We make small drives and moulded parts for household appliances on our own lines, and want to sell a complete floor cleaner. We need a round robot vacuum mop for homes with hard floors, rugs and low furniture.

1. Volume is 100,000 a year. Our line builds and tests sub-units first, then joins them.
2. It must pass under furniture with 110 mm of clearance. The hard body fits a 380 mm circle; soft bristles may reach past it. Dry mass is at most 4 kg.
3. It vacuums and mops in one pass at 0.25 m/s or more, and also sweeps along walls. The fan gives 6,000 Pa with its inlet shut.
4. It holds 400 ml of dirt and 200 ml of water. Both containers lift out from above without tools.
5. One charge lasts 3 hours at the lowest suction, at an average of 25 W.
6. The wet surface must clear carpet pile 5 mm high.
7. It crosses door sills and rug edges 12 mm high.
8. It finds its way in furnished rooms and stops before stairs. It notices a touch of at most 6 N from straight ahead round to either flank. It stops its drives when lifted, or when the dirt container is out.
9. It mates with our charging base. Two sprung contacts, 74 mm apart, reach 8 to 12 mm above the floor and supply 20 V, 1 A. A suction duct on the centre line, 173.5 mm behind the contacts, draws 15 kPa to empty the dirt. A 38 kHz infrared beacon must be received from any direction.
10. Users change the main brush, mopping surface and filter by hand.
11. It must meet IEC 60335-2-2.

# The design

**What the brief asks of the body**

The robot weighs about 3.5 kg dry and 3.9 kg with water and dirt, or 38 N. Its hard cases are a wet cloth dragging on the floor, a sill under the nose, and a full tank behind the axle. I choose a body 340 mm across and 96.5 mm high.

A spinning range-sensor turret would stand about 20 mm above the deck. Under the 110 mm limit that leaves a 90 mm body. The bin would lose 6.5 × 122 × 57 mm, or 45 ml of about 420 ml, and miss its target. A solid-state range sensor behind a dark front window takes no height.

**Who sits ahead of the axle**

The drive wheels stand on the centre line, 235 mm apart, so the robot turns on the spot. The battery, main board and caster lie ahead. The roller is 10 mm ahead of the axle, with the bin right behind it for a short air path. Mop, blower and tank fill the rear.

That makes the tail heavy. Blower 0.167 kg × 122 mm, mop about 0.285 × 95 and full tank about 0.25 × 90 come to some 70 kg mm. The battery answers with 0.40 × 64 = 26. A steel bar of 100 × 19 × 31.75 mm adds 0.47 × 96 = 45, which just balances them. A sum of all pieces, with a full bin, must still show that the caster stays down. The bar costs an eighth of the mass, but the front has no other heavy unit to offer.

**Wheels that follow the floor**

Wheels on fixed axles would hang free when the nose rides up a sill. Each wheel therefore sits on a swing arm, which is its own gear case and pivots about the motor's axis, 55 mm ahead. It drops 55 × sin 29° = 27 mm. A spring of 10.4 N on a 33 mm lever gives 10.4 × 33/55 = 6.2 N at the tyre. While mopping each tyre carries about 8.8 N, but its pull of 4 N adds 4 × 35/55 = 2.5 N to the spring's 6.2 N. That leaves no margin to hold the arms on their upper stops, so the spring must be weaker.

Cloth drag of 0.6 × 6 = 3.6 N, the roller's 0.06 N m/0.02 m = 3 N and about 1 N of rolling need some 8 N, so tyres that carry 17.6 N together need a grip of 0.45. The motors give 2 × 0.25 N m/0.035 m = 14 N. Three spur stages reduce 61:1, and 82 rpm on a 70 mm tyre makes 0.3 m/s. Modules rise from 0.5 to 0.8 with the torque. At the 1 N m peak the last mesh carries 1,000/18.4 = 54 N. With a form factor of 0.3 that is 54/(6 × 0.8 × 0.3) = 38 MPa in the nylon pinion. Moist nylon yields at about 45 MPa, and lower when warm, so the motor's current limit must be set by the nylon's strength at running heat.

The two middle gears run on 2 mm pins. One pin locates the cover in a round seat; the other stands in a slot 0.3 mm longer, so moulding scatter in their spacing does not jam the cover.

**Brush head and air path**

The roller is 40 mm across. Its head hangs on two pins 60 mm ahead and floats from 2.5° down to 7° up. An 8.7:1 train turns it at about 1,200 rpm with 0.06 N m, or 7.5 W from a 14 W motor. The motor rides on the head, so its case is glass-filled nylon for the heat. The bin's front is an arc about the head's pivot, and a soft lip wipes it through the whole float.

One side brush on the right sweeps 3 mm past the flank. A bought brushless blower draws through mesh, filter and duct.

**A mop that stays off the rug**

Two spinning pads would leave a gap between them, and their upright drives would take the room of blower and tank. One pad about 245 mm wide mops without a gap. An eccentric shakes it 1.5 mm each way, 3,000 times a minute.

Springs and weight press it down with about 6 N. A worm gearmotor with a 3.75 mm crank lifts it by 6 mm. Lifting takes about 10 N × 3.75 mm = 0.04 N m, against a rated 0.1, and the worm holds it up without current. The carrier rises to 0.6 mm under the chassis, which leaves no room for ribs. It is a 2.2 mm zinc casting, whose sag must still be worked out.

**Touch, stairs and the base**

A bumper over the front half would end where a flank hit lands. A whole ring slides 4 mm on a peg at the nose and swings 1° about it. Two springs of 0.21 N/mm, set 8 mm short, push with 3.4 N, rising to 5.0 N at full travel. Two flags break light beams: both for a hit ahead, one for a hit aside.

The front floor sensors look down 24 mm ahead of the trailing caster's contact; stopping from 0.3 m/s takes an estimated 19 mm. An infrared-clear post carries a conical mirror that turns the beacon's beam down onto one receiver. The panel round it stands higher than the mirror and is notched only toward the front, so the robot must turn to find the beacon. The base's 15 kPa on the 30 × 10 mm port pulls with about 4.4 N, and the silicone flap bears on it with only 0.45 N.

**How the pieces are made**

At 100,000 a year most plastic pieces are injection moulded, with walls near 2 mm, draft, and openings where steel can form hooks from the parting direction. Chassis and bottom cover are PC-ABS V0 because they enclose the battery, and the chassis also carries the board; most other shells are ABS. Gears are acetal and nylon, with hobbed brass pinions on the motors. Roller core, blades and squeegee are cut from extrusions; foam, felt and the tank's strap are die cut. Motors, blower, pump, sensors, battery and bearings are bought.

**Cables and hoses**

The main board lies above the battery with plugs round its edge. Leads run under the top cover, with slack at arms, brush head and mop. The bin switch has a smaller plug type than the motors, so it cannot be swapped with the pump. A loop in the receiver's lead lets the top cover stand open during plugging. Short hoses, mostly beneath the chassis, join tank, pump and drip pipe.

**Order of assembly and service**

Wheel arms, brush head, side drive, mop, bin and tank are built and tested as units. Floor and bump sensors, blower, counterweight and pump go onto the chassis first. Mop and caster come from below, then arms and hoods, side drive and board from above. Brush head, battery, bottom cover and bumper skirt follow from below. The harnesses are plugged in before the top cover and bumper rim close the body.

The lid lifts off magnets to free bin and tank. The brush guard unlatches, the cloth peels off and the filter lifts out. The side brush and the battery need a screwdriver.

**Check against the brief**

1. Volume and sub-units: met by the processes and order above.
2. Height 96.5 mm, or between 102.3 and 110 mm with the higher post, and body 340 mm: met. Mass about 3.5 kg: met as an estimate, to be weighed.
3. Speed 0.3 m/s: met if the tyres find their grip of 0.45, to be measured on wet tiles. Wall sweeping, on the right side only, needs the flank within 3 mm of the wall: to be tested. 6,000 Pa is the blower's rating; suction at the floor is to be tested.
4. Bin about 420 ml: met. Tank about 203 ml to the brim: met by calculation, to be measured. Finger wells in its top would take some 6 ml and leave 197 ml, so a strap that folds flat under the lid lifts it instead. The filler's collar reaches 1.4 mm down and would trap some 4 ml of air, which a notch lets out.
5. 14.4 V × 5.2 Ah = 75 Wh, and 75/25 = 3.0 h: reached on paper with a new battery, without any reserve. It falls short as the cells age, so they must hold more than 2,600 mAh each: to be tested. At full suction, 95 W, it lasts 47 minutes.
6. The plate hangs 0.3 mm in its studs, so the cloth rises 5.7 mm. The crank lifts it off centre, and 0.2 mm of play in guides 50 mm long lets the far edge, 165 mm away, sink by another 0.7 mm. That leaves 5.0 mm and no margin for the sag of carrier and wet cloth: the guides must be tighter or the lift longer, then to be tested.
7. Sills: to be tested up to 11.3 mm, missed at 12 mm. Above 11.3 mm a sill meets the bumper's bevel before the skids beside the caster, and these slope only up to 11.8 mm. The bumper's underside and the slopes must reach above 12 mm, which costs a thinner flange or a higher chassis. A sill under about 30 mm wide could still catch on the water elbow, 8.5 mm up, once the wheels have left it, so ramps must lead it past elbow and mop.
8. Touch ahead, where the beams break after 2.8 mm, 2 × 0.21 × 10.8 = 4.5 N: met by calculation, friction to be tested. At a flank, peg and stop rub too, so 6 N isn't shown: that force must be worked out, and softer springs fitted if it is higher. Navigation and stairs: to be tested. Just after reversing, the caster leads and the sensors are only 12 mm ahead of it, so the controller holds the first 50 mm forward to 0.15 m/s. At half the speed, stopping takes at most half of 19 mm, or 9.5 mm. Lift and bin switches: fitted; that the drives then stop is to be tested.
9. Contact plates at 9.4 mm, 74 mm apart, and port 124.5 + 49 = 173.5 mm behind them: met. Reception from any direction: missed, since the panel hides the mirror from the sides and the back. The post must rise by at least 96.5 − 88.2 = 8.3 mm to lift the whole mirror above the disc, and then ends at 102.3 mm. A beacon lower than the disc needs more, and only 110 − 102.3 = 7.7 mm are left, so its height must be known before the optics are worked out. Emptying: to be tested.
10. Changes by hand: met.
11. IEC 60335-2-2: to be tested. The bottom cover under the battery is PC-ABS V0 like the chassis, since a cell fault could set plain ABS alight; this costs a little more.

Two weak spots remain. The duct seal may keep only about 20% squeeze once floor and grommets yield, and its foam hardness is assumed, so a leak test must settle foam and gap. Several moulds have steep shut-offs that will wear, and some pieces keep sharp inside corners. Before tooling, the shut-offs need more draft and the corners radii.

To the buyer: the model that follows doesn't have the weaker wheel springs or the changes under 5, 6, 7 and 9 yet. Those under 7 and 9 hold up release because sills and docking still fall short of your brief.

design.py (build123d, millimetres) builds the pieces and their assembly, and ends with product, the parts list, where each made piece names the folder of its shop programs. Its other words: bodies: what moves as one, the first standing still; joins: how the copies of a body hold; joints: a tree, each at 0 in the pose drawn; stops: copies that meet at the end of a range; loops: pins that close a linkage; couples: gears, screws, belts and cables; followers: pushed along until they touch; rolls: how it runs on the floor; springs: their two ends; cables: drawn only; order: each copy with the way it comes from, and how far; show: about six seconds of the product at work; along: threaded on before the wire is fixed; yearly: how many are made in a year; spec: the ratings, loads, sizes and flows of such a product; drives: what moves each axis. Part 1 of 4:

FILE: design.py
"""Round robot vacuum mop. The front is -y, the robot's left is +x; angles in plan run from +x."""
import math

from build123d import *


# ---- Mouldings and screws
WALL, DRAFT, LEAD_IN = 2, 0.5, 0.4
PILOT, SMALL_PILOT = 2.3, 1.75  # for ST2.9 and ST2.2 thread-forming screws (ISO 7049)
CLEAR, SMALL_CLEAR = 3.2, 2.4
BOSS, SMALL_BOSS, TALL_BOSS = 6.4, 5, 8
PRESS, PIN_PRESS, BEARING_PRESS, RUN = 0.04, 0.02, 0.09, 0.2  # on the diameter: interference of pieces that are also captive, and running play
KNURL = 0.04  # a straight knurl's crests stand 0.1 proud and cut into the bore; drawn lower

# ---- Outside
BODY_R, HEIGHT = 170, 96.5
SKIRT_Z, BAND_Z0, BAND_Z1, RIM_Z, RIM_R = 11.3, 42, 71, 88.3, 158.5
SEAM_GAP, TONGUE = 0.5, 2.5
PILLAR_ANGLE, PILLAR_WIDTH = 70, 1.6  # degrees from the front, degrees wide
GRILLE_ANGLE, GRILLE_BARS = 20, 17  # exhaust slots each side of the back
GROOVE_Z, DECK_Z, DECK_R, SHELL_T = 82, 86, 143.5, 2.6
SHELF_R0, SHELF_R1, SHELF_Z, SHELF_ARCS = 147, 154.3, 84.2, ((201.5, 385.5), (160, 195))
PANEL_R0, PANEL_R1, PANEL_Z0, PANEL_Z1, PANEL_SEAM = 81, 146, 95.5, 90, 27.5
DISC_R, TRAY_Z = 78.5, 88
KNOB_D, KNOB_Z, POST_AT, BUTTON_AT = 31, 94, (0, -120), (0, 127.5)
POST_CAP_Z, POST_SCREWS, BUTTON_TRAVEL, BUTTON_FOOT, BUTTON_STEMS = 92.4, 11, 1, 88, (6, 9)
LENS_Z0, LENS_Z1, MIRROR_R0, MIRROR_R1, MIRROR_DEPTH = 87, 88, 2, 6, 2.7  # the underside of the post's lens and the conical mirror in its top
WELL_ANGLE, WELL_SPAN, WELL_R0, WELL_R1, WELL_Z = 143, 10, 135, 157, 76  # the finger well under the lid's edge

# ---- Chassis and bumper guides
CHASSIS_R, UNDER_Z, FLOOR_Z, CURB_Z = 161, 14, 16, 36
CURB_ARCS = ((5, 55), (65, 115), (125, 175), (185, 200), (209, 235), (263, 277), (305, 331), (340, 355))
SHROUD_ARCS = ((5, 55), (65, 80), (100, 115), (125, 175), (209, 235), (305, 331), (340, 355))  # open at the sensors and the exhaust
DECK_RIBS, CURB_RIBS = (0, 130, 156, 180, 205, 225, 250, 290, 315, 335), (12, 28, 40, 50, 80, 100, 130, 140, 152, 168)
BUMP_TRAVEL, BUMP_POST_R, BUMP_POST_D, BUMP_POST_Z, BUMP_POSTS, FLANGE_R = 4, 162.4, 10.4, 70.5, range(0, 360, 60), 155
BUMP_PLAY, FLANGE_GAP, LIP_GAP = 0.5, 0.75, 0.05
ARM_RELIEF, ARM_RELIEF_ARCS = 2, ((196, 207), (333, 344))  # in the flange, so that a wheel drops fully past a swung bumper
BUMP_PEG_Y, BUMP_PEG_D, BUMP_SWING, BUFFERS = -157.5, 4, 1, (225, 268, 272, 315)  # the ring slides on a peg at the nose, and swings about it by so many degrees
BUMP_SKEW = BUMP_POST_R * math.radians(BUMP_SWING)  # how far it slides for a full swing, with one side post on its stop
BUMP_SPRING_X, BUMP_SPRING_Y, BUMP_SPRING_Z, FLAG_X, FLAG_Y = 42, -151, 19.6, 66, -144
COVER_POSTS, COVER_POST_Z = ((25.5, -112), (138, 52), (46, 142)), 72
PANEL_SCREWS, MAGNETS, MAGNET_D, MAGNET_T = ((112, 25), (60, -88)), ((30, 108), (-30, 108), (0, -45)), 4, 2
DISC_SCREW_R, DISC_SCREW_ANGLES = 66, (30, 150, 270)
BOTTOM_R, BOTTOM_Z, BOTTOM_Y0, BOTTOM_Y, BOTTOM_SCREWS = 150, 10, -142.5, -40.5, ((52, -126), (76, -52))
SKID_X, SKID_Z, RAMP_Z, BOTTOM_RIBS = 23.4, 4.5, 6, (-54, -18, 18, 54)  # sills ride down these to the caster and to the brush head
CONTACT_AT, CONTACT_W, CONTACT_L, CONTACT_T, CONTACT_FLANGE, CONTACT_Z = (37, -124.5), 15, 18, 0.46, 6.5, 9.4
CONTACT_HOLE, TAG_T, TAG_REACH, TAG_H = 12.5, 0.3, 4.5, 5
BATTERY, BATTERY_Y, BATTERY_Z, BAY_Z = (135, 37, 37), -64, 12.8, 52
JACK_AT, JACK_EAR, JACK_Z, JACK_PITCH = (-26, -49.5), 11.5, 60, 4.8  # the blade connector that the battery is pushed onto
CONTACT_BLOCK = (16, 7, 7)  # it stands on top of the cells, and reaches through the bay's roof
JACK_FOOT = BATTERY_Z + BATTERY[2] + CONTACT_BLOCK[2] + 0.2
BOARD_X, BOARD_Y0, BOARD_Y1, BOARD_Z, BOARD_T, BOARD_SCREWS = 80, -106, -54, 63, 1.6, ((64, -59), (44, -101))
SCREEN_T, FILM_T, SPACER_T = 0.61, 0.25, 3
SCREEN_Z = BOARD_Z - SPACER_T - FILM_T - SCREEN_T
WEIGHT, WEIGHT_Y, WEIGHT_SCREW_X, STANDOFF = (100, 19.05, 31.75), -96, 30, 10  # flat bar, 3/4 by 1 1/4 inch
WEIGHT_Z = SCREEN_Z - STANDOFF - WEIGHT[2]
KEY_TRAVEL = 1.3
KEY_BOARD, KEY_BOARD_Z, KEY_BOARD_SCREW, KEY_LAMP_X = (66, 11), 79.9, 22, 14.5
SHELF_SCREW, SENSOR_SHELF_Z = (30.5, -129.5), 46
EAR_Z = 21  # small bought units are screwed down at this height
CLIFFS, CLIFF_EAR = ((30.5, -148.5, 90), (125, -82, 237)), 11  # the front pair looks down 24 ahead of the caster; stopping from 0.3 m/s takes 19
CARPET_AT, CARPET_EAR, SPEAKER_AT, SPEAKER_EAR = (60, -106), 12, (92, -104), 17.5
BUMP_SENSOR_EAR, WALL_SENSOR_AT, WALL_SENSOR_PEG, WALL_SENSOR_Z = (FLAG_X, FLAG_Y + 14), (-152, -18), 8, 68
BIN_SWITCH_AT, BIN_SWITCH_Z = (-71.5, 56), 44
SWITCH_T, SWITCH_HOLES, SWITCH_TRAVEL, SWITCH_PRESSED = 5.8, 6.5, 1.5, 1.2

# ---- Gears (module, teeth, profile shift) and their cases
PRESSURE_ANGLE, BACKLASH = 20, 0.14  # backlash of a pair, in modules
PINION, PINION_W = (0.5, 11, 0.35), 5
FIRST_WHEEL, FIRST_PINION = (0.5, 44, -0.35), (0.6, 12, 0.35)
SECOND_WHEEL, SECOND_PINION, AXLE_WHEEL = (0.6, 48, -0.35), (0.8, 12, 0.35), (0.8, 46, -0.35)
IDLER_WHEEL, ROLLER_WHEEL = (0.6, 34, -0.35), (0.6, 26, 0.35)
SIDE_WHEEL, SIDE_PINION, BRUSH_WHEEL = (0.5, 55, -0.35), (0.5, 12, 0.35), (0.5, 60, -0.35)
GEAR_Z0, GEAR_Z1, GEAR_Z2, GEAR_W, END_PLAY = 2.5, 8.9, 12.9, 4, 0.25  # along the axis, from the case's outer face
CASE_SPLIT, CASE_ROOM, CASE_DEPTH = 10.5, 13.5, 15.5
GEAR_PIN, GEAR_PIN_L, GEAR_PIN_Z = 2, 13.8, 0.85  # DIN 5402 needle rollers, captive in blind holes
PIN_SEAT, PIN_SLOT = GEAR_PIN + 0.02, 0.3  # a pin's seat in the cover, and how much longer it is where it is a slot
SMALL_CAN = dict(d=24.4, shaft=2, nose=6.2, holes=8.5, thread=3, pitch=0.5)  # size 370: two M3, 17 apart
LARGE_CAN = dict(d=27.7, shaft=2.3, nose=10, holes=8, thread=2.5, pitch=0.45)  # size 385: two M2.5, 16 apart
MOTOR_TAG = 9.5
BEARING_BORE, BEARING_D, BEARING_W = 10, 19, 5  # 6800
STUB_D, STUB_FLATS = 8, 6

# ---- Drive wheels
TYRE_R, TYRE_W, TRACK, TREADS = 35, 16, 235, 18
CASE_X, ARM_DROP, ARM_LUG = 126.5, 29, 33
WELL_X0, WELL_X1, WELL_Y0, WELL_Y1, HOOD_Z = 104, 144.6, -73, 40, 57
JOURNAL_D, TRUNNION_D = 27.2, 8
HOOD_SCREWS, ANCHOR_AT, ANCHOR_Z, DROP_SWITCH_AT = ((111, -78.3), (149.9, -25), (115, 45.3)), (138.7, 24), 69.5, (123.5, -36)
HOOD_SPIGOT = 5
DROP_PEG, DROP_PEG_D = (6, 27.6), 4  # ahead of and above the arm's pivot

# ---- Caster
CASTER_Y, CASTER_TRAIL, CASTER_R, CASTER_W, STEM_D = -130, 6, 12, 14, 5
FORK_Z, DOME_Z, SOCKET_Z = 26.5, 33.2, 42

# ---- Brush head and roller
ROLLER_Y, ROLLER_R, HEAD_PIVOT_Y, HEAD_PIVOT_Z, HEAD_DROP, HEAD_LIFT = -10, 20, -70, 18, 2.5, 7
HEAD_X, HEAD_Y0, HEAD_Y1, HEAD_Z0, HEAD_Z1, HEAD_ARM = 86, -34.4, 16.4, 5, 46, 3
MOUTH_SLOPE, MOUTH_OFFSET, MOUTH_W, MOUTH_H, MOUTH_UP = 10, 26, 88, 18, 10
LIP_T, LIP_FLARE, LIP_BORDER, LIP_PRELOAD = 0.8, 40, 2.8, 0.5
LATCH_X, LATCH_W, LATCH_Z, LATCH_LEDGE = 72, 8, 16, 0.9
APRON_Y, APRON_Z, GUARD_LEAD_IN = -40.6, 6.4, 1.5
CORE_X0, CORE_X1, CORE_D, CORE_HEX, CORE_SLOTS = -75.5, 80.5, 22, 9, 6
BLOCK_X0, BLOCK_X1, BLOCK_W = -88.5, -79, 14

# ---- Side brush
SIDE_AT, SIDE_ANGLE, SIDE_REST, SIDE_R, SIDE_ARMS, SIDE_DROOP = (-97, -97), -25, 142, 76, 2, 8  # the tips pass the bumper's flank by 3
SIDE_NOSE_Z, SIDE_HUB_Z0, SIDE_HUB_Z, SIDE_HUB_Z1, SIDE_HUB_R = 2.4, 4.4, 6.6, 9.4, 11

# ---- Bin, blower and duct
BIN_X, BIN_Y0, BIN_Y1, BIN_Z, BIN_FRONT_R, BIN_RIM, BIN_FOOT = 63, 8, 84, 80.4, 90.2, 1.2, (52, 52)
INLET_Z0, INLET_Z1, HOOK_X, HOOK_W, HOOK_Z, HOOK_LUG = 32, 45.5, 46, 10, 72, 2.4
RAIL_X, RAIL_Y, RAIL_W, BAY_WALL_Z, TAB_OUT, TAB_Z = 65.3, 46, 2.6, 40, 4.4, 65
BIN_OPENING_Y, BIN_STOP_Y = BIN_Y0 - HOOK_LUG - TAB_OUT - 1.6, BIN_Y0 - BIN_RIM
BIN_STOP_X, BIN_STOP_Z, BIN_STOP_RAMP, BIN_STOP_LEAN = 30, 76, 2.5, 0.4  # two ribs in the top cover's opening hold the bin's rim against the duct seal's push
INLET_FLAP_W, INLET_FLAP_T, INLET_FLAP_ARC = 96, 0.6, (7, 18.5, 21)  # degrees about the head's pivot: free edge, root, top
SEAL_T, FILTER_SEAL_T, GASKET_T, SQUEEZED = 5, 4, 2, 0.7  # foam, and the share of it that is left when fitted
BIN_LID_Z = BIN_Z + SQUEEZED * GASKET_T
FILTER_Z0, FILTER_Z1, FILTER_T, MESH_T = 46, 76, 10, 2
PORT_Y0, PORT_Y1, PORT_W, FLAP_SCREW, FLAP_T, FLAP_SHOULDER, FLAP_BEND = 44, 54, 30, (12, 39), 2.5, 2.1, 1.1
FAN_AT, FAN_D, FAN_Z0, FAN_Z1, FAN_FEET_R, FAN_FEET, FAN_SEAT_Z = (0, 122.5), 66, 36, 58, 23, (90, 210, 330), 26
DUCT_Y, DUCT_Z0, DUCT_Z1, DUCT_W, DUCT_SCREW = 87.3, 59.4, 74, 48, (25, 133)

# ---- Mop and water
MOP_R, MOP_Y, CLOTH_T, CARRIER_Y, CARRIER_Z, CARRIER_T = 142, 62, 3, 74, 5.2, 2.2
HOOK_TAPE, HOOK_TAPES_AT = (50, 12, 0.6), ((-82, 80), (0, 80), (82, 80), (0, 133))
MOP_LIFT, MOP_FLOAT, MOP_SHAKE = 6, 1.5, 1.5
MOP_STUDS, MOP_STUD_D, MOP_GUIDE, MOP_GUIDE_D, GUIDE_Z = ((50, 79.5), (-50, 79.5), (0, 122)), 4.4, (32, 96), 7, 70
SHAKER_AT, SHAKER_Z, TOWER_D, BALANCE_R = (-88, 90.5), 20, 32, 13.3
JOURNAL, SHEAVE_D, SHEAVE_W = 5, 8, 2.5  # MR85 ball bearings: one carries the eccentric, the other rolls in the plate's slot
JOURNAL_SEAT = JOURNAL - 0.02  # their inner rings are bonded on with retaining compound
ECCENTRIC_Z = (2.8, 5.8, 10.8, 11.3)  # from the motor's face: main bearing, balance weight from and to, crank bearing
YOKE_X0, YOKE_X1, CRANK_Y, CRANK_Z, CRANK_PIN = -44, -41, 106, 26, 5
CRANK_THROW = (MOP_LIFT + MOP_FLOAT) / 2
CRANK_REST = math.degrees(math.acos(1 - MOP_FLOAT / CRANK_THROW))  # from bottom centre, where the pin takes up a pad that lies on the floor
LIFT_MOTOR_X, LIFT_EARS = -51, (-11, 31)
TANK_R, TANK_Z, TANK_WALL, VALVE_AT, FILLER_AT, FILLER_D = 140.4, 84, 1.6, (80, 57), (64, 107), 16
STRAP_SCREWS, STRAP_EYE, STRAP_EYE_D, STRAP_T = ((75, 78), (75, 90)), (95, 84), 17, 1.2  # the tank's strap, flat under the lid
DIRECTOR_H, DIRECTOR_TIP, DIRECTOR_ANGLE = 0.4, 0.2, 70  # the energy director on the tank's rim
TANK_RIM_Z = TANK_Z - DIRECTOR_H
TANK_CORNER, TANK_NOOK, TANK_ANGLE, VALVE_D, ELBOW_EAR = (66.4, 40), (39.6, 89), 30, 7.6, (12, -8.5)
PUMP_AT, PUMP_EAR, PUMP_Z, PUMP_BARB = (84, 32), 13, 32, 4
PIPE_D, PIPE_WALL, PIPE_X0, PIPE_X1, PIPE_Y0, PIPE_Y, PIPE_BEND, PIPE_CLIP_X, PLUG_NECK = 3, 0.4, -96, 106, 48, 68.5, 8, 45, 1.7
DRIP_D, DRIP_HOLES = 0.5, range(-91, 92, 26)  # the pump works in bursts, which open all holes alike

# ---- Coil springs: wire, outside, active coils, free and fitted length
BUMPER_SPRING, BUTTON_SPRING = (0.5, 7, 11, 30, 22), (0.6, 11, 2.5, 10.5, 6)
# Inside its hooks the wheel spring is 44 long free and 79.2 fitted; both lengths here leave out the 7 that lie in the lever's eye and round the anchor.
# It pulls 10.4 N, which is 6.2 N at the tyre. With the mop down each tyre carries 8.8 N, so the arms stay on their stops, also under the drive's pull.
WHEEL_SPRING = (0.8, 8, 38, 37, 72.2)
MOP_SPRING = (0.6, 10, 4.5, 17.6, 12.6)  # with the carrier's weight the two press the cloth down with 6 N

# ---- Main board's plugs: JST series or soldered leads, pins, place and turn
# The bin switch takes the smaller ZH, so that its lead and those of the motors within its reach fit only their own sockets.
PLUGS = {
    "fan": ("XH", 6, -49, -59.5, 0), "lift": ("PH", 5, -32, -59, 0), "battery": ("soldered", 3, -17, -60.5, 0), "key": ("PH", 4, -3, -59, 0), "bin": ("ZH", 2, 8, -59, 0),
    "roller": ("XH", 2, 24, -59.5, 0), "pump": ("PH", 2, 38, -59, 0), "speaker": ("PH", 2, 75, -99, 90), "shaker": ("PH", 2, -75, -60, 90),
    "left wheel": ("PH", 8, 75, -76, 90), "right wheel": ("PH", 8, -75, -76, 90), "wall": ("PH", 3, -75, -91.5, 90), "side": ("PH", 2, -74, -101, 0),
    "left floor": ("PH", 6, 58, -101, 0), "right floor": ("PH", 6, -58, -101, 0), "carpet": ("PH", 3, 34, -101, 0), "charge": ("XH", 2, -34, -100.5, 0),
    "range": ("PH", 4, 21, -101, 0), "dock": ("PH", 3, -21, -101, 0),
}


# ======== Outlines and features


def polar(r, angle, about=(0, 0)):
    return about[0] + r * math.cos(math.radians(angle)), about[1] + r * math.sin(math.radians(angle))


def pairs(*points):
    """Each point on the left, then its mirror image on the right."""
    return [(side * x, y) for x, y in points for side in (1, -1)]


def disc(d, at=(0, 0)):
    with BuildSketch() as sketch:
        with Locations(tuple(at)):
            Circle(d / 2)
    return sketch.face()


def discs(d, points):
    return [disc(d, at) for at in points]


def rect(x0, x1, y0, y1, r=0):
    with BuildSketch() as sketch:
        with Locations(((x0 + x1) / 2, (y0 + y1) / 2)):
            Rectangle(abs(x1 - x0), abs(y1 - y0))
        if r:
            fillet(sketch.vertices(), r)
    return sketch.face()


def pane(w, h, at=(0, 0), r=0):
    return rect(at[0] - w / 2, at[0] + w / 2, at[1] - h / 2, at[1] + h / 2, r)


def poly(*points):
    face = Face(Wire.make_polygon(points))
    return face if face.normal_at().Z > 0 else Face(Wire.make_polygon(points[::-1]))


def hull(*circles):
    """The outline of a band drawn round circles (x, y, r), listed anticlockwise."""
    rounds = list(zip(circles, circles[1:] + circles[:1]))
    normals = [math.degrees(math.atan2(b[1] - a[1], b[0] - a[0]) - math.acos((a[2] - b[2]) / math.dist(a[:2], b[:2]))) for a, b in rounds]
    with BuildSketch() as sketch:
        with BuildLine():
            for k, (a, b) in enumerate(rounds):
                CenterArc(a[:2], a[2], normals[k - 1], (normals[k] - normals[k - 1]) % 360)
                Line(polar(a[2], normals[k], a), polar(b[2], normals[k], b))
        make_face()
    return sketch.face()


def slot(a, b, width):
    return hull((*a, width / 2), (*b, width / 2))


def sector(r0, r1, a0, a1):
    with BuildSketch() as sketch:
        with BuildLine():
            for r in (r0, r1):
                CenterArc((0, 0), r, a0, a1 - a0)
            for angle in (a0, a1):
                Line(polar(r0, angle), polar(r1, angle))
        make_face()
    return sketch.face()


def hexagon(flats):
    return poly(*(polar(flats / math.sqrt(3), angle) for angle in range(30, 390, 60)))


def double_d(play=0):
    """The two-flat drive of the wheel and side brush shafts."""
    return (disc(STUB_D + play) & pane(STUB_FLATS + play, 2 * STUB_D)).face()


def knurled(d):
    """The section of a straight knurl."""
    grooves = [poly(polar(d / 2 - 0.1, angle), polar(d / 2 + 0.1, angle - 12), polar(d / 2 + 0.1, angle + 12)) for angle in range(0, 360, 36)]
    return (disc(d + 2 * KNURL) - grooves).face()


def grown(outline, by):
    return Face(outline.face().outer_wire().offset_2d(by))


def rounded(outline, r):
    return outline.face().fillet_2d(r, outline.face().vertices())


def spun(outline, angle, at=(0, 0)):
    return Pos(*at) * Rot(0, 0, angle) * outline


def blank(outlines, z0, z1, draft=DRAFT, plane=Plane.XY):
    """Outlines extruded from z0 to z1, narrowing toward z1 by the draft; kept aside, to be trimmed before it is added or cut."""
    way, solids = UP if z1 > z0 else DOWN, []
    for outline in outlines if isinstance(outlines, list) else [outlines]:
        for solid in extrude(outline, abs(z1 - z0), dir=way, mode=Mode.PRIVATE).solids():
            sides = solid.faces().sort_by(Axis.Z)[1:-1]
            solids.append(plane.offset(z0) * (solid.draft(sides, Plane((0, 0, 0), z_dir=way), draft) if draft else solid))
    return Part(solids)


def pad(outlines, z0, z1, draft=DRAFT, plane=Plane.XY):
    add(blank(outlines, z0, z1, draft, plane))


def pocket(outlines, z0, z1, draft=DRAFT, plane=Plane.XY):
    """Cuts outlines from their mouth at z0 to z1."""
    add(blank(outlines, z0, z1, draft, plane), mode=Mode.SUBTRACT)


def holes(d, points, z0, z1, plane=Plane.XY):
    pocket(discs(d, points), z0, z1, 0, plane)


def pilots(d, points, z0, z1):
    """Deep cored holes for thread-forming screws, tapered about their size."""
    pocket(discs(d + 0.1, points), z0, z1, 0.7)


def turned(*section, at=(0, 0), start=0, arc=360, mode=Mode.ADD):
    """Revolves a section of (radius, z) points about an upright axis."""
    return revolve(spun(Plane.XZ * poly(*section), start, at), Axis((*at, 0), (0, 0, 1)), arc, mode=mode)


def lead_in(d, points, z, way, size=LEAD_IN):
    """A chamfer at the mouth of holes that run from z in the direction way."""
    for at in points:
        turned((0, z), (d / 2 + size, z), (d / 2 - 0.1, z + way * (size + 0.1)), (0, z + way * (size + 0.1)), at=at, mode=Mode.SUBTRACT)


def seat(origin, up=(0, 0, 1), along=None):
    """A place whose z points along up."""
    return Location(Plane(origin, x_dir=along or ((0, 1, 0) if up[0] else (1, 0, 0)), z_dir=up))


UP, DOWN, LEFT, RIGHT, FRONT, BACK = (0, 0, 1), (0, 0, -1), (1, 0, 0), (-1, 0, 0), (0, -1, 0), (0, 1, 0)
FLIP = Rot(180, 0, 0)


# ======== Gear trains: the output axis is the origin of each


def centres(a, b):
    return a[0] * (a[1] + b[1]) / 2


def tip_radius(gear):
    return gear[0] * (gear[1] / 2 + 1 + gear[2])


def root_radius(gear):
    return gear[0] * (gear[1] / 2 - 1.25 + gear[2])


def train(*stages):
    """Place and tooth phase of each shaft, from the output to the motor. A stage: driven wheel, driving pinion, direction to that pinion."""
    shafts = [((0, 0), 0)]
    for wheel, pinion, angle in stages:
        at, phase = shafts[-1]
        past = (angle - phase) * wheel[1] / 360 % 1
        shafts.append((polar(centres(wheel, pinion), angle, at), angle + 180 - (0.5 - past) * 360 / pinion[1]))
    return shafts


WHEEL_STAGES = (AXLE_WHEEL, SECOND_PINION, 180), (SECOND_WHEEL, FIRST_PINION, 180), (FIRST_WHEEL, PINION, 180)  # 61:1
ROLLER_STAGES = (ROLLER_WHEEL, IDLER_WHEEL, 80), (IDLER_WHEEL, FIRST_PINION, 140), (FIRST_WHEEL, PINION, 100)  # 8.7:1
SIDE_STAGES = (BRUSH_WHEEL, SIDE_PINION, 0), (SIDE_WHEEL, PINION, 0)  # 25:1
WHEEL_TRAIN, ROLLER_TRAIN, SIDE_TRAIN = train(*WHEEL_STAGES), train(*ROLLER_STAGES), train(*SIDE_STAGES)
ARM_Y = WHEEL_TRAIN[-1][0][0]  # the arm swings about its motor's axis

# Each case: the circles of its outline, the ears that close it, the feet that mount it, its motor, the turn of the motor's screws and the shaft whose seat in the cover is a slot
WHEEL_BOX = dict(circles=((0, 0, HOOD_Z - TYRE_R), (ARM_Y, 0, 15.2)), ears=((-45, 19.1), (-45, -19.1), (25, 0)), feet=(), shafts=WHEEL_TRAIN, can=SMALL_CAN, turn=0, slotted=2)
ROLLER_BOX = dict(circles=tuple((*ROLLER_TRAIN[k][0], r) for k, r in ((0, 12.5), (1, 13.6), (3, 15), (2, 14.4))),
                  ears=((7.1, 46.3), (-15.6, -2), (17.8, 6)), feet=((18, 29.2), (-25.5, 11)), shafts=ROLLER_TRAIN, can=LARGE_CAN, turn=100, slotted=1)
SIDE_BOX = dict(circles=tuple((*SIDE_TRAIN[k][0], r) for k, r in ((0, 18), (1, 17), (2, 14), (1, 17))),
                ears=((-8, -19.6), (51.5, 0)), feet=((34.5, -19.4), (18, 21.6)), shafts=SIDE_TRAIN, can=SMALL_CAN, turn=0, slotted=None)

WHEEL_FRAMES = [seat((side * CASE_X, 0, TYRE_R), (side, 0, 0)) for side in (1, -1)]
ROLLER_FRAME = seat((HEAD_X, ROLLER_Y, ROLLER_R), LEFT)
SIDE_FRAME = seat((*SIDE_AT, FLOOR_Z + CASE_DEPTH), DOWN, (*polar(1, SIDE_ANGLE), 0))
SHAKER_FRAME = seat((*SHAKER_AT, SHAKER_Z), DOWN, BACK)
CRANK_FRAME = seat((LIFT_MOTOR_X, CRANK_Y, CRANK_Z), LEFT)
MOUTH_WAY = (0, *polar(1, MOUTH_SLOPE))
MOUTH_FRAME = seat((0, ROLLER_Y, ROLLER_R), MOUTH_WAY, RIGHT) * Pos(0, MOUTH_UP, MOUTH_OFFSET)


def in_plan(frame, point):
    return tuple((frame * Pos(*point)).position)[:2]


def motor_screws(box):
    return [polar(box["can"]["holes"], box["turn"] + angle, box["shafts"][-1][0]) for angle in (90, 270)]


def gear_pins(box):
    return [at for at, _ in box["shafts"][1:-1]]


def mouth_y(z, offset):
    """The slanted plane of the suction mouth, offset from the roller's axis, at height z."""
    return ROLLER_Y + (offset - (z - ROLLER_R) * MOUTH_WAY[2]) / MOUTH_WAY[1]


FAN_FEET_AT = [polar(FAN_FEET_R, angle, FAN_AT) for angle in FAN_FEET]
DISC_SCREWS = [polar(DISC_SCREW_R, angle) for angle in DISC_SCREW_ANGLES]
BUMP_POSTS_AT = [polar(BUMP_POST_R, angle) for angle in BUMP_POSTS]
CLIFF_PLACES = [Pos(side * x, y) * Rot(0, 0, 90 + side * (angle - 90)) for x, y, angle in CLIFFS for side in (1, -1)]
SPEAKER_EARS = [polar(SPEAKER_EAR, angle, SPEAKER_AT) for angle in (45, 225)]
SENSOR_EARS = [*(in_plan(place, (CLIFF_EAR, 0)) for place in CLIFF_PLACES), *pairs(BUMP_SENSOR_EAR), polar(CARPET_EAR, 90, CARPET_AT), *SPEAKER_EARS]
LIFT_EARS_AT = [(LIFT_MOTOR_X - 6, CRANK_Y + y) for y in LIFT_EARS]
PUMP_EARS = [polar(PUMP_EAR, angle, PUMP_AT) for angle in (0, 180)]
SIDE_FEET_AT = [in_plan(SIDE_FRAME, at) for at in SIDE_BOX["feet"]]
HEAD_FEET_AT = [(ROLLER_Y + y, ROLLER_R + z) for y, z in ROLLER_BOX["feet"]]
SOUND_HOLES = [SPEAKER_AT, *(polar(6, angle, SPEAKER_AT) for angle in range(0, 360, 60))]
POST_SCREWS_AT = pairs((POST_SCREWS, POST_AT[1]))
BUTTON_STEMS_AT = pairs(*((BUTTON_STEMS[0], BUTTON_AT[1] + way * BUTTON_STEMS[1]) for way in (1, -1)))
KEY_SCREWS_AT = pairs((KEY_BOARD_SCREW, BUTTON_AT[1]))
JACK_EARS = [polar(JACK_EAR, angle, JACK_AT) for angle in (0, 180)]
ELBOW_SCREW = (VALVE_AT[0] + ELBOW_EAR[0], VALVE_AT[1] + ELBOW_EAR[1])
WEIGHT_SCREWS = pairs((WEIGHT_SCREW_X, WEIGHT_Y))
MOP_SEAT_Z = CARRIER_Z + CARRIER_T + MOP_SPRING[4]
HEAD_ARM_X = HEAD_X - HEAD_ARM / 2
PIPE_Z = UNDER_Z - PIPE_D / 2
CONTACT_SCREWS, CONTACT_PEGS = (pairs((CONTACT_AT[0], CONTACT_AT[1] + way * CONTACT_HOLE)) for way in (1, -1))
TAGS_AT = [(x, y + TAG_REACH) for x, y in CONTACT_SCREWS]


# ======== The skin


def bumper_post(angle, d):
    """A post joined to the bumper's wall, in plan."""
    return spun(disc(d, (BUMP_POST_R, 0)) + rect(BUMP_POST_R, BODY_R - 2.8, -d / 2, d / 2), angle)


def post_way(angle, d):
    """What a post sweeps as the bumper gives, straight back or with a swing to either side."""
    rest = Pos(*polar(BUMP_POST_R, angle))
    poses = ((0, 0), (BUMP_TRAVEL, 0), (BUMP_SKEW, BUMP_SWING), (BUMP_SKEW, -BUMP_SWING))
    spots = [(Rot(0, 0, -angle) * Pos(0, BUMP_PEG_Y + back) * Rot(0, 0, swing) * Pos(0, -BUMP_PEG_Y) * rest).position for back, swing in poses]
    return spun(rect(min(p.X for p in spots) - d / 2, BODY_R + d, min(p.Y for p in spots) - d / 2, max(p.Y for p in spots) + d / 2, d / 2 - 0.5), angle)


def stop_ways():
    """The notches of the two posts on the wheel axis; their front edges are the bumper's stops."""
    return [rect(side * (FLANGE_R - BUMP_SKEW - BUMP_PLAY), side * BODY_R, -BUMP_POST_D / 2, BUMP_POST_D / 2 + 2 * BUMP_SKEW + BUMP_PLAY) for side in (1, -1)]


def make_bumper_skirt():
    """The lowest band, with the flange that runs under the chassis. A hit ahead slides the ring back and trips both sensors;
    one from 20 to 90 degrees aside also swings it about the nose peg, and trips the sensor of that side alone."""
    r, top, flange = BODY_R, BAND_Z0, UNDER_Z - FLANGE_GAP
    with BuildPart() as skirt:
        turned((FLANGE_R, SKIRT_Z), (r - 4.5, SKIRT_Z), (r - 0.4, SKIRT_Z + 4.1), (r, top), (r - 0.95, top), (r - 1, top - TONGUE), (r - 2.55, top - TONGUE),
               (r - 2.6, top), (r - 3.55, top), (r - 3.9, flange + 1.4), (r - 5.3, flange), (FLANGE_R, flange))
        pad(discs(BUMP_POST_D - 0.3, BUMP_POSTS_AT), flange, BUMP_POST_Z)
        stops = [rect(side * (FLANGE_R + 0.3), side * BUMP_POST_R, -BUMP_POST_D / 2, WALL - BUMP_POST_D / 2) for side in (1, -1)]
        pad(list((Sketch() + [bumper_post(angle, BUMP_POST_D) for angle in BUMP_POSTS] + stops).faces()), flange, top - 3)
        pad([spun(rect(CHASSIS_R + BUMP_TRAVEL, r - 2.8, -1, 1), angle) for angle in BUFFERS], flange, 30)  # they meet the chassis at the end of the travel
        windows = [pane(10, 20, (x, y + 0.2), 2) for x, y in pairs(CLIFFS[0][:2])]  # for the front cliff sensors
        pocket([slot((0, BUMP_PEG_Y - BUMP_TRAVEL - 0.4), (0, -140), BUMP_PEG_D + 0.3), *windows], flange, SKIRT_Z, 0)
        pocket([rounded(sector(FLANGE_R - 3, FLANGE_R + ARM_RELIEF, *arc), 1.5) for arc in ARM_RELIEF_ARCS], flange, SKIRT_Z)
        pocket(discs(7.2, BUMP_POSTS_AT), SKIRT_Z, BUMP_POST_Z - WALL)
        holes(CLEAR, BUMP_POSTS_AT, BUMP_POST_Z - WALL, BUMP_POST_Z)
        inside = disc(2 * (r - 2.8))
        for side in (1, -1):  # spring pushers and the flags for the bump sensors
            pad(rect(side * (BUMP_SPRING_X - 1.8), side * (BUMP_SPRING_X + 1.8), -r, BUMP_SPRING_Y + 0.05) & inside, flange, 24)
            pad(rect(side * (FLAG_X - 1), side * (FLAG_X + 1), -r, FLAG_Y) & inside, flange, 25)
    return skirt.part


def make_bumper_rim():
    """The bevelled rim and top band, with the pillars between the windows and the exhaust grille."""
    r, low, half = BODY_R - 0.25, BAND_Z1, PILLAR_WIDTH / 2
    pillars = [270 + PILLAR_ANGLE, 270 - PILLAR_ANGLE, *(90 - GRILLE_ANGLE + k * 2 * GRILLE_ANGLE / (GRILLE_BARS - 1) for k in range(GRILLE_BARS))]
    with BuildPart() as rim:
        turned((r, low), (r - 0.15, 84), (r - 2.3, 86.9), (RIM_R + 0.9, RIM_Z), (RIM_R + 0.1, RIM_Z - 0.7), (RIM_R, GROOVE_Z + LIP_GAP), (RIM_R + 1.9, GROOVE_Z + LIP_GAP),
               (RIM_R + 2, 85.6), (r - 3.7, 84.2), (r - 3.55, low), (r - 2.6, low), (r - 2.55, low + TONGUE), (r - 1, low + TONGUE), (r - 0.95, low))
        pad([sector(r - 3.55, r, angle - half, angle + half) for angle in pillars], low, BAND_Z0)
        pad([sector(BODY_R - 2.4, BODY_R - 1.1, angle - half + 0.2, angle + half - 0.2) for angle in pillars], BAND_Z0, BAND_Z0 - TONGUE + 0.3)  # their feet stand in the skirt's groove
        pad([sector(r - 2.8, r - 0.5, angle - half, angle + half) for angle in pillars], low, low + TONGUE + 0.5, 0)
        pad([bumper_post(angle, BOSS) & disc(2 * (r - 2.8)) for angle in BUMP_POSTS], 86, BUMP_POST_Z)
        pilots(PILOT, BUMP_POSTS_AT, BUMP_POST_Z, 84)
    return rim.part


def window(span):
    """A stretch of the dark middle band, centred on -y, with a tongue along each edge."""
    r, z0, z1, reach = BODY_R, BAND_Z0 + SEAM_GAP, BAND_Z1 - SEAM_GAP, SEAM_GAP + TONGUE - 0.1
    span -= PILLAR_WIDTH + 0.3
    with BuildPart() as band:
        turned((r - 2.35, z0 - reach), (r - 1.05, z0 - reach), (r - 1.05, z0), (r - 0.3, z0), (r, z0 + 0.3), (r - 0.25, z1 - 0.3), (r - 0.55, z1), (r - 1.3, z1),
               (r - 1.3, z1 + reach), (r - 2.6, z1 + reach), (r - 2.6, z1), (r - 2.35, z0), start=270 - span / 2, arc=span)
    return band.part


SIDE_WINDOW_SPAN = 180 - GRILLE_ANGLE - PILLAR_ANGLE


def make_front_window():
    return window(2 * PILLAR_ANGLE)


def make_side_window():
    return window(SIDE_WINDOW_SPAN)


def post_notch(more=0):
    return hull((*POST_AT, KNOB_D / 2 + 0.7 + more), (0, POST_AT[1] - 40, 20 + more))


def under_panel(depth):
    """All that lies more than depth below the ring panel's conical face."""
    return turned((PANEL_R0 - 1, GROOVE_Z), (PANEL_R1 + 1, GROOVE_Z), (PANEL_R1 + 1, PANEL_Z1 - depth - 0.1), (PANEL_R0 - 1, PANEL_Z0 - depth + 0.1), mode=Mode.PRIVATE)


def ring_panel(a0, a1, cutout):
    """A hollow sector of the ring, with a wall round its cut-out and a lip that reaches down into the groove."""
    outline = sector(PANEL_R0, PANEL_R1, a0, a1)
    add(blank(outline, DECK_Z, HEIGHT) & under_panel(0))
    pocket(cutout(0), HEIGHT, DECK_Z)
    add(blank(grown(outline, -WALL) - cutout(WALL), DECK_Z, HEIGHT) & under_panel(SHELL_T), mode=Mode.SUBTRACT)
    pad(sector(DECK_R + 0.5, PANEL_R1, a0, a1) - cutout(0), DECK_Z, GROOVE_Z + 0.3)


def make_front_panel():
    with BuildPart() as panel:
        ring_panel(180 - PANEL_SEAM + 0.06, 360 + PANEL_SEAM - 0.06, post_notch)
        add(blank(discs(SMALL_BOSS + 0.4, pairs(*PANEL_SCREWS)), HEIGHT, DECK_Z) & under_panel(1))
        holes(SMALL_PILOT, pairs(*PANEL_SCREWS), DECK_Z, DECK_Z + 5)
    return panel.part


def make_lid():
    """The rear sector of the ring and the tray that carries the disc. It lifts off its magnets to free the bin and the tank."""
    with BuildPart() as lid:
        ring_panel(PANEL_SEAM + 0.06, 180 - PANEL_SEAM - 0.06, lambda more: disc(KNOB_D + 1 + 2 * more, BUTTON_AT))
        pad(disc(2 * PANEL_R0 - 1) + sector(PANEL_R0 - 2, PANEL_R0 + 1, PANEL_SEAM + 1, 179 - PANEL_SEAM), DECK_Z, TRAY_Z, 0)
        pocket(disc(104, (0, 14)), TRAY_Z, DECK_Z, 0)
        pocket(sector(DECK_R, PANEL_R1 + 1, WELL_ANGLE - WELL_SPAN / 2, WELL_ANGLE + WELL_SPAN / 2), GROOVE_Z, DECK_Z, 2)  # the finger hold
        add(blank(discs(MAGNET_D + 3, MAGNETS[:2]), HEIGHT, DECK_Z) & under_panel(1))
        pad(disc(MAGNET_D + 3.6, MAGNETS[2]), TRAY_Z, DECK_Z + MAGNET_T + 1.5)
        holes(MAGNET_D + 0.1, MAGNETS, DECK_Z, DECK_Z + MAGNET_T)
        holes(MAGNET_D - 1, MAGNETS[:2], DECK_Z, DECK_Z + MAGNET_T + 2.2)
        lead_in(MAGNET_D + 0.1, MAGNETS, DECK_Z, 1, 0.3)
        holes(SMALL_CLEAR, DISC_SCREWS, DECK_Z, TRAY_Z)
    return lid.part


def make_centre_disc():
    r = DISC_R
    with BuildPart() as centre:
        with BuildSketch(Plane.XZ):
            with BuildLine():
                TangentArc((0, HEIGHT), (r - 2, HEIGHT - 0.5), tangent=(1, 0))
                Polyline((r - 2, HEIGHT - 0.5), (r - 0.1, HEIGHT - 2.2), (r, TRAY_Z), (r - WALL, TRAY_Z), (r - WALL - 0.1, HEIGHT - 3.8), (r - 3, HEIGHT - SHELL_T - 0.5), (0, HEIGHT - SHELL_T), (0, HEIGHT))
            make_face()
        revolve(axis=Axis.Z)
        pad(discs(SMALL_BOSS, DISC_SCREWS), HEIGHT - 1.5, TRAY_Z)
        holes(SMALL_PILOT, DISC_SCREWS, TRAY_Z, TRAY_Z + 6)
    return centre.part


def make_post_lens():
    """Infrared-clear and solid from its rim to the funnel in its top, which mirrors the dock's beam down onto the receiver by total reflection."""
    r, top, seat = KNOB_D / 2 - 0.1, POST_CAP_Z, POST_CAP_Z - 1.5
    with BuildPart() as lens:
        turned((r, GROOVE_Z), (r - 0.15, top), (11, top), (11, seat), (MIRROR_R1, seat), (MIRROR_R0, seat - MIRROR_DEPTH), (0, seat - MIRROR_DEPTH),
               (0, LENS_Z0), (MIRROR_R1, LENS_Z0), (r - 2.1, LENS_Z1), (r - 2, GROOVE_Z))
        pad([slot((x, 0), (1.15 * x, 0), 4.6) for x in (POST_SCREWS, -POST_SCREWS)], LENS_Z1, GROOVE_Z)
        holes(SMALL_PILOT + 0.1, pairs((POST_SCREWS, 0)), GROOVE_Z, top - 3.6)
    return lens.part


def make_post_cap():
    r, z = KNOB_D / 2 - 0.25, POST_CAP_Z
    with BuildPart() as cap:
        turned((0, KNOB_Z), (r - 0.5, KNOB_Z), (r, KNOB_Z - 0.5), (r, z), (10.9, z), (10.9, z - 1.1), (10.6, z - 1.4), (9.6, z - 1.4), (9.6, z), (0, z))
    return cap.part


def make_button():
    """Pressed at its edge, it rocks on the far stems' screw heads and still closes the key: the skirt stays clear, and the stop is in the middle."""
    r, ceiling, stems = KNOB_D / 2, KNOB_Z - WALL, [(x, y - BUTTON_AT[1]) for x, y in BUTTON_STEMS_AT]
    with BuildPart() as button:
        turned((0, KNOB_Z), (r - 1.1, KNOB_Z), (r - 0.1, KNOB_Z - 1), (r, BUTTON_FOOT), (r - 1.7, BUTTON_FOOT), (r - 1.8, ceiling), (0, ceiling))
        pad(discs(4.8, stems), ceiling, GROOVE_Z)  # guide stems, stop ribs and the pin that presses the switch
        pad([slot((x, y), (1.4 * x, 1.4 * y), 4.2) & disc(2 * r - 2) for x, y in stems], ceiling, BUTTON_FOOT)
        pad(disc(3), ceiling, DECK_Z + 0.5)
        pad((pane(7, 1.2) + pane(1.2, 7)).face(), ceiling, DECK_Z + 2 + BUTTON_TRAVEL)
        pilots(SMALL_PILOT, stems, GROOVE_Z, ceiling)
    return button.part

def make_top_cover():
    """The deck under the panels and the floor of the groove."""
    under, edge = DECK_Z - SHELL_T, CHASSIS_R + 0.5
    bin_opening = rect(-BIN_X - 4, BIN_X + 4, BIN_OPENING_Y, BIN_Y1 + 5.6, 3)
    bin_stop = poly((BIN_OPENING_Y, BIN_Z), (BIN_OPENING_Y + BIN_STOP_LEAN, BIN_STOP_Z), (BIN_STOP_Y, BIN_STOP_Z), (BIN_STOP_Y, BIN_Z),
                    (BIN_STOP_Y - BIN_STOP_RAMP, DECK_Z), (BIN_OPENING_Y - WALL, DECK_Z))
    finger_well = rounded(sector(WELL_R0, WELL_R1, WELL_ANGLE - WELL_SPAN / 2, WELL_ANGLE + WELL_SPAN / 2), 4)
    posts = pairs(*COVER_POSTS)
    with BuildPart() as cover:
        turned((0, DECK_Z), (DECK_R - 0.1, DECK_Z), (DECK_R, GROOVE_Z), (edge, GROOVE_Z), (edge, GROOVE_Z - WALL), (DECK_R - WALL, GROOVE_Z - WALL), (DECK_R - WALL - 0.1, under), (0, under))
        pad([sector(SHELF_R0, SHELF_R1, *arc) for arc in SHELF_ARCS], GROOVE_Z, SHELF_Z, 2)
        pad(post_notch(WALL) & disc(2 * DECK_R - 2), under, GROOVE_Z - WALL)
        pocket(post_notch() & disc(2 * DECK_R + 2), DECK_Z, GROOVE_Z)
        pocket([post_way(angle, BOSS + 1) for angle in BUMP_POSTS], GROOVE_Z, GROOVE_Z - WALL, 0)
        pad([sector(edge - 3, edge - 0.3, *arc) for arc in SHROUD_ARCS], GROOVE_Z - WALL, CURB_Z + 0.6)
        pad([spun(rect(84, DECK_R - 1, -0.7, 0.7), angle) for angle in DECK_RIBS], under, under - 2.6)
        pad(grown(bin_opening, 1.6), under, under - 3)
        pocket((bin_opening + grown(tank_outline(), 0.6)).face(), DECK_Z, under - 3, 0)
        pocket(grown(bin_opening, 1.2), DECK_Z, DECK_Z - 1.3, 45)
        ribs = [rect(x - WALL / 2, x + WALL / 2, BIN_OPENING_Y - WALL, y) for x, y in pairs((BIN_STOP_X, BIN_STOP_Y))]
        add(blank(ribs, BIN_STOP_Z, DECK_Z) & blank(bin_stop, -BIN_X, BIN_X, 0, Plane.YZ))
        pad(grown(finger_well, WALL), GROOVE_Z - WALL, WELL_Z - WALL)
        pad(grown(finger_well, WALL) & disc(2 * DECK_R - 2), under, GROOVE_Z - WALL, 0)
        pocket(finger_well, DECK_Z, WELL_Z)
        pad(discs(BOSS, posts[:2]), under, COVER_POST_Z)
        pad(discs(BOSS, posts[2:]), GROOVE_Z - WALL, COVER_POST_Z)
        holes(PILOT, posts[2:], COVER_POST_Z, GROOVE_Z - 1.2)
        pilots(PILOT, posts[:2], COVER_POST_Z, under)
        peg = polar(WALL_SENSOR_PEG, 270, WALL_SENSOR_AT)
        pad([disc(SMALL_BOSS, WALL_SENSOR_AT), disc(3.4, peg)], GROOVE_Z - WALL, WALL_SENSOR_Z)
        pad(disc(2.2, peg), WALL_SENSOR_Z, WALL_SENSOR_Z - 2, 2)
        pilots(SMALL_PILOT, [WALL_SENSOR_AT], WALL_SENSOR_Z, WALL_SENSOR_Z + 10)
        pad(discs(MAGNET_D + 3.6, MAGNETS), under, DECK_Z - MAGNET_T - 1.6)
        holes(MAGNET_D + 0.1, MAGNETS, DECK_Z, DECK_Z - MAGNET_T)
        pad(discs(8, BUTTON_STEMS_AT), under, GROOVE_Z)
        holes(5.1, BUTTON_STEMS_AT, DECK_Z, GROOVE_Z)
        lead_in(5.1, BUTTON_STEMS_AT, DECK_Z, -1)
        lead_in(MAGNET_D + 0.1, MAGNETS, DECK_Z, -1, 0.3)
        pad(disc(9.4, BUTTON_AT), DECK_Z, DECK_Z + 2)  # the spring's seat
        pocket(pane(6.4, 6.4, BUTTON_AT, 1.5), under, DECK_Z - 0.8, 0)
        holes(4.5, [BUTTON_AT], DECK_Z + 2, under)
        holes(4, [(KEY_LAMP_X, BUTTON_AT[1])], DECK_Z, under)  # the lamp glows round the button
        pad(discs(SMALL_BOSS, KEY_SCREWS_AT), under, KEY_BOARD_Z + BOARD_T)
        pad(discs(SMALL_BOSS, KEY_SCREWS_AT), DECK_Z, DECK_Z + 2.1)
        holes(SMALL_PILOT, KEY_SCREWS_AT, KEY_BOARD_Z, DECK_Z + 1)
        holes(4.8, pairs(*PANEL_SCREWS), under, DECK_Z - WALL)
        holes(SMALL_CLEAR, [*pairs(*PANEL_SCREWS), *POST_SCREWS_AT], DECK_Z, GROOVE_Z - WALL)
        holes(9, [POST_AT, DISC_SCREWS[2]], DECK_Z, GROOVE_Z - WALL)
        stop = (Pos(0, HEAD_PIVOT_Y, HEAD_PIVOT_Z) * Rot(HEAD_LIFT, 0, 0) * Pos(0, -HEAD_PIVOT_Y, -HEAD_PIVOT_Z) * ROLLER_FRAME * Pos(*ROLLER_TRAIN[-1][0], 2)).position
        pad(pane(2, 12, (stop.X, stop.Y)), under, stop.Z + ROLLER_BOX["circles"][2][2])  # the brush head's upper stop
    return cover.part


# ======== Chassis and bottom cover


def tall_bosses(points, top, pilot=PILOT):
    """Screw bosses on the floor, cored from below up to their pilot holes."""
    pad(discs(TALL_BOSS, points), FLOOR_Z, top)
    pocket(discs(4.6, points), UNDER_Z, top - 9)
    pilots(pilot, points, top, top - 9)


def well_outline(side, inset=0):
    return rect(side * (WELL_X0 + inset), side * (WELL_X1 - inset), WELL_Y0 + inset, WELL_Y1 - inset, 4 - inset)


def arm_journals(side):
    """Half of each of the swing arm's two bearings."""
    holes(JOURNAL_D + 2 * RUN, [(ARM_Y, TYRE_R)], side * (WELL_X0 - 1), side * (WELL_X0 + 4), Plane.YZ)
    holes(TRUNNION_D + RUN, [(ARM_Y, TYRE_R)], side * (WELL_X1 + 1), side * (WELL_X1 - 4), Plane.YZ)
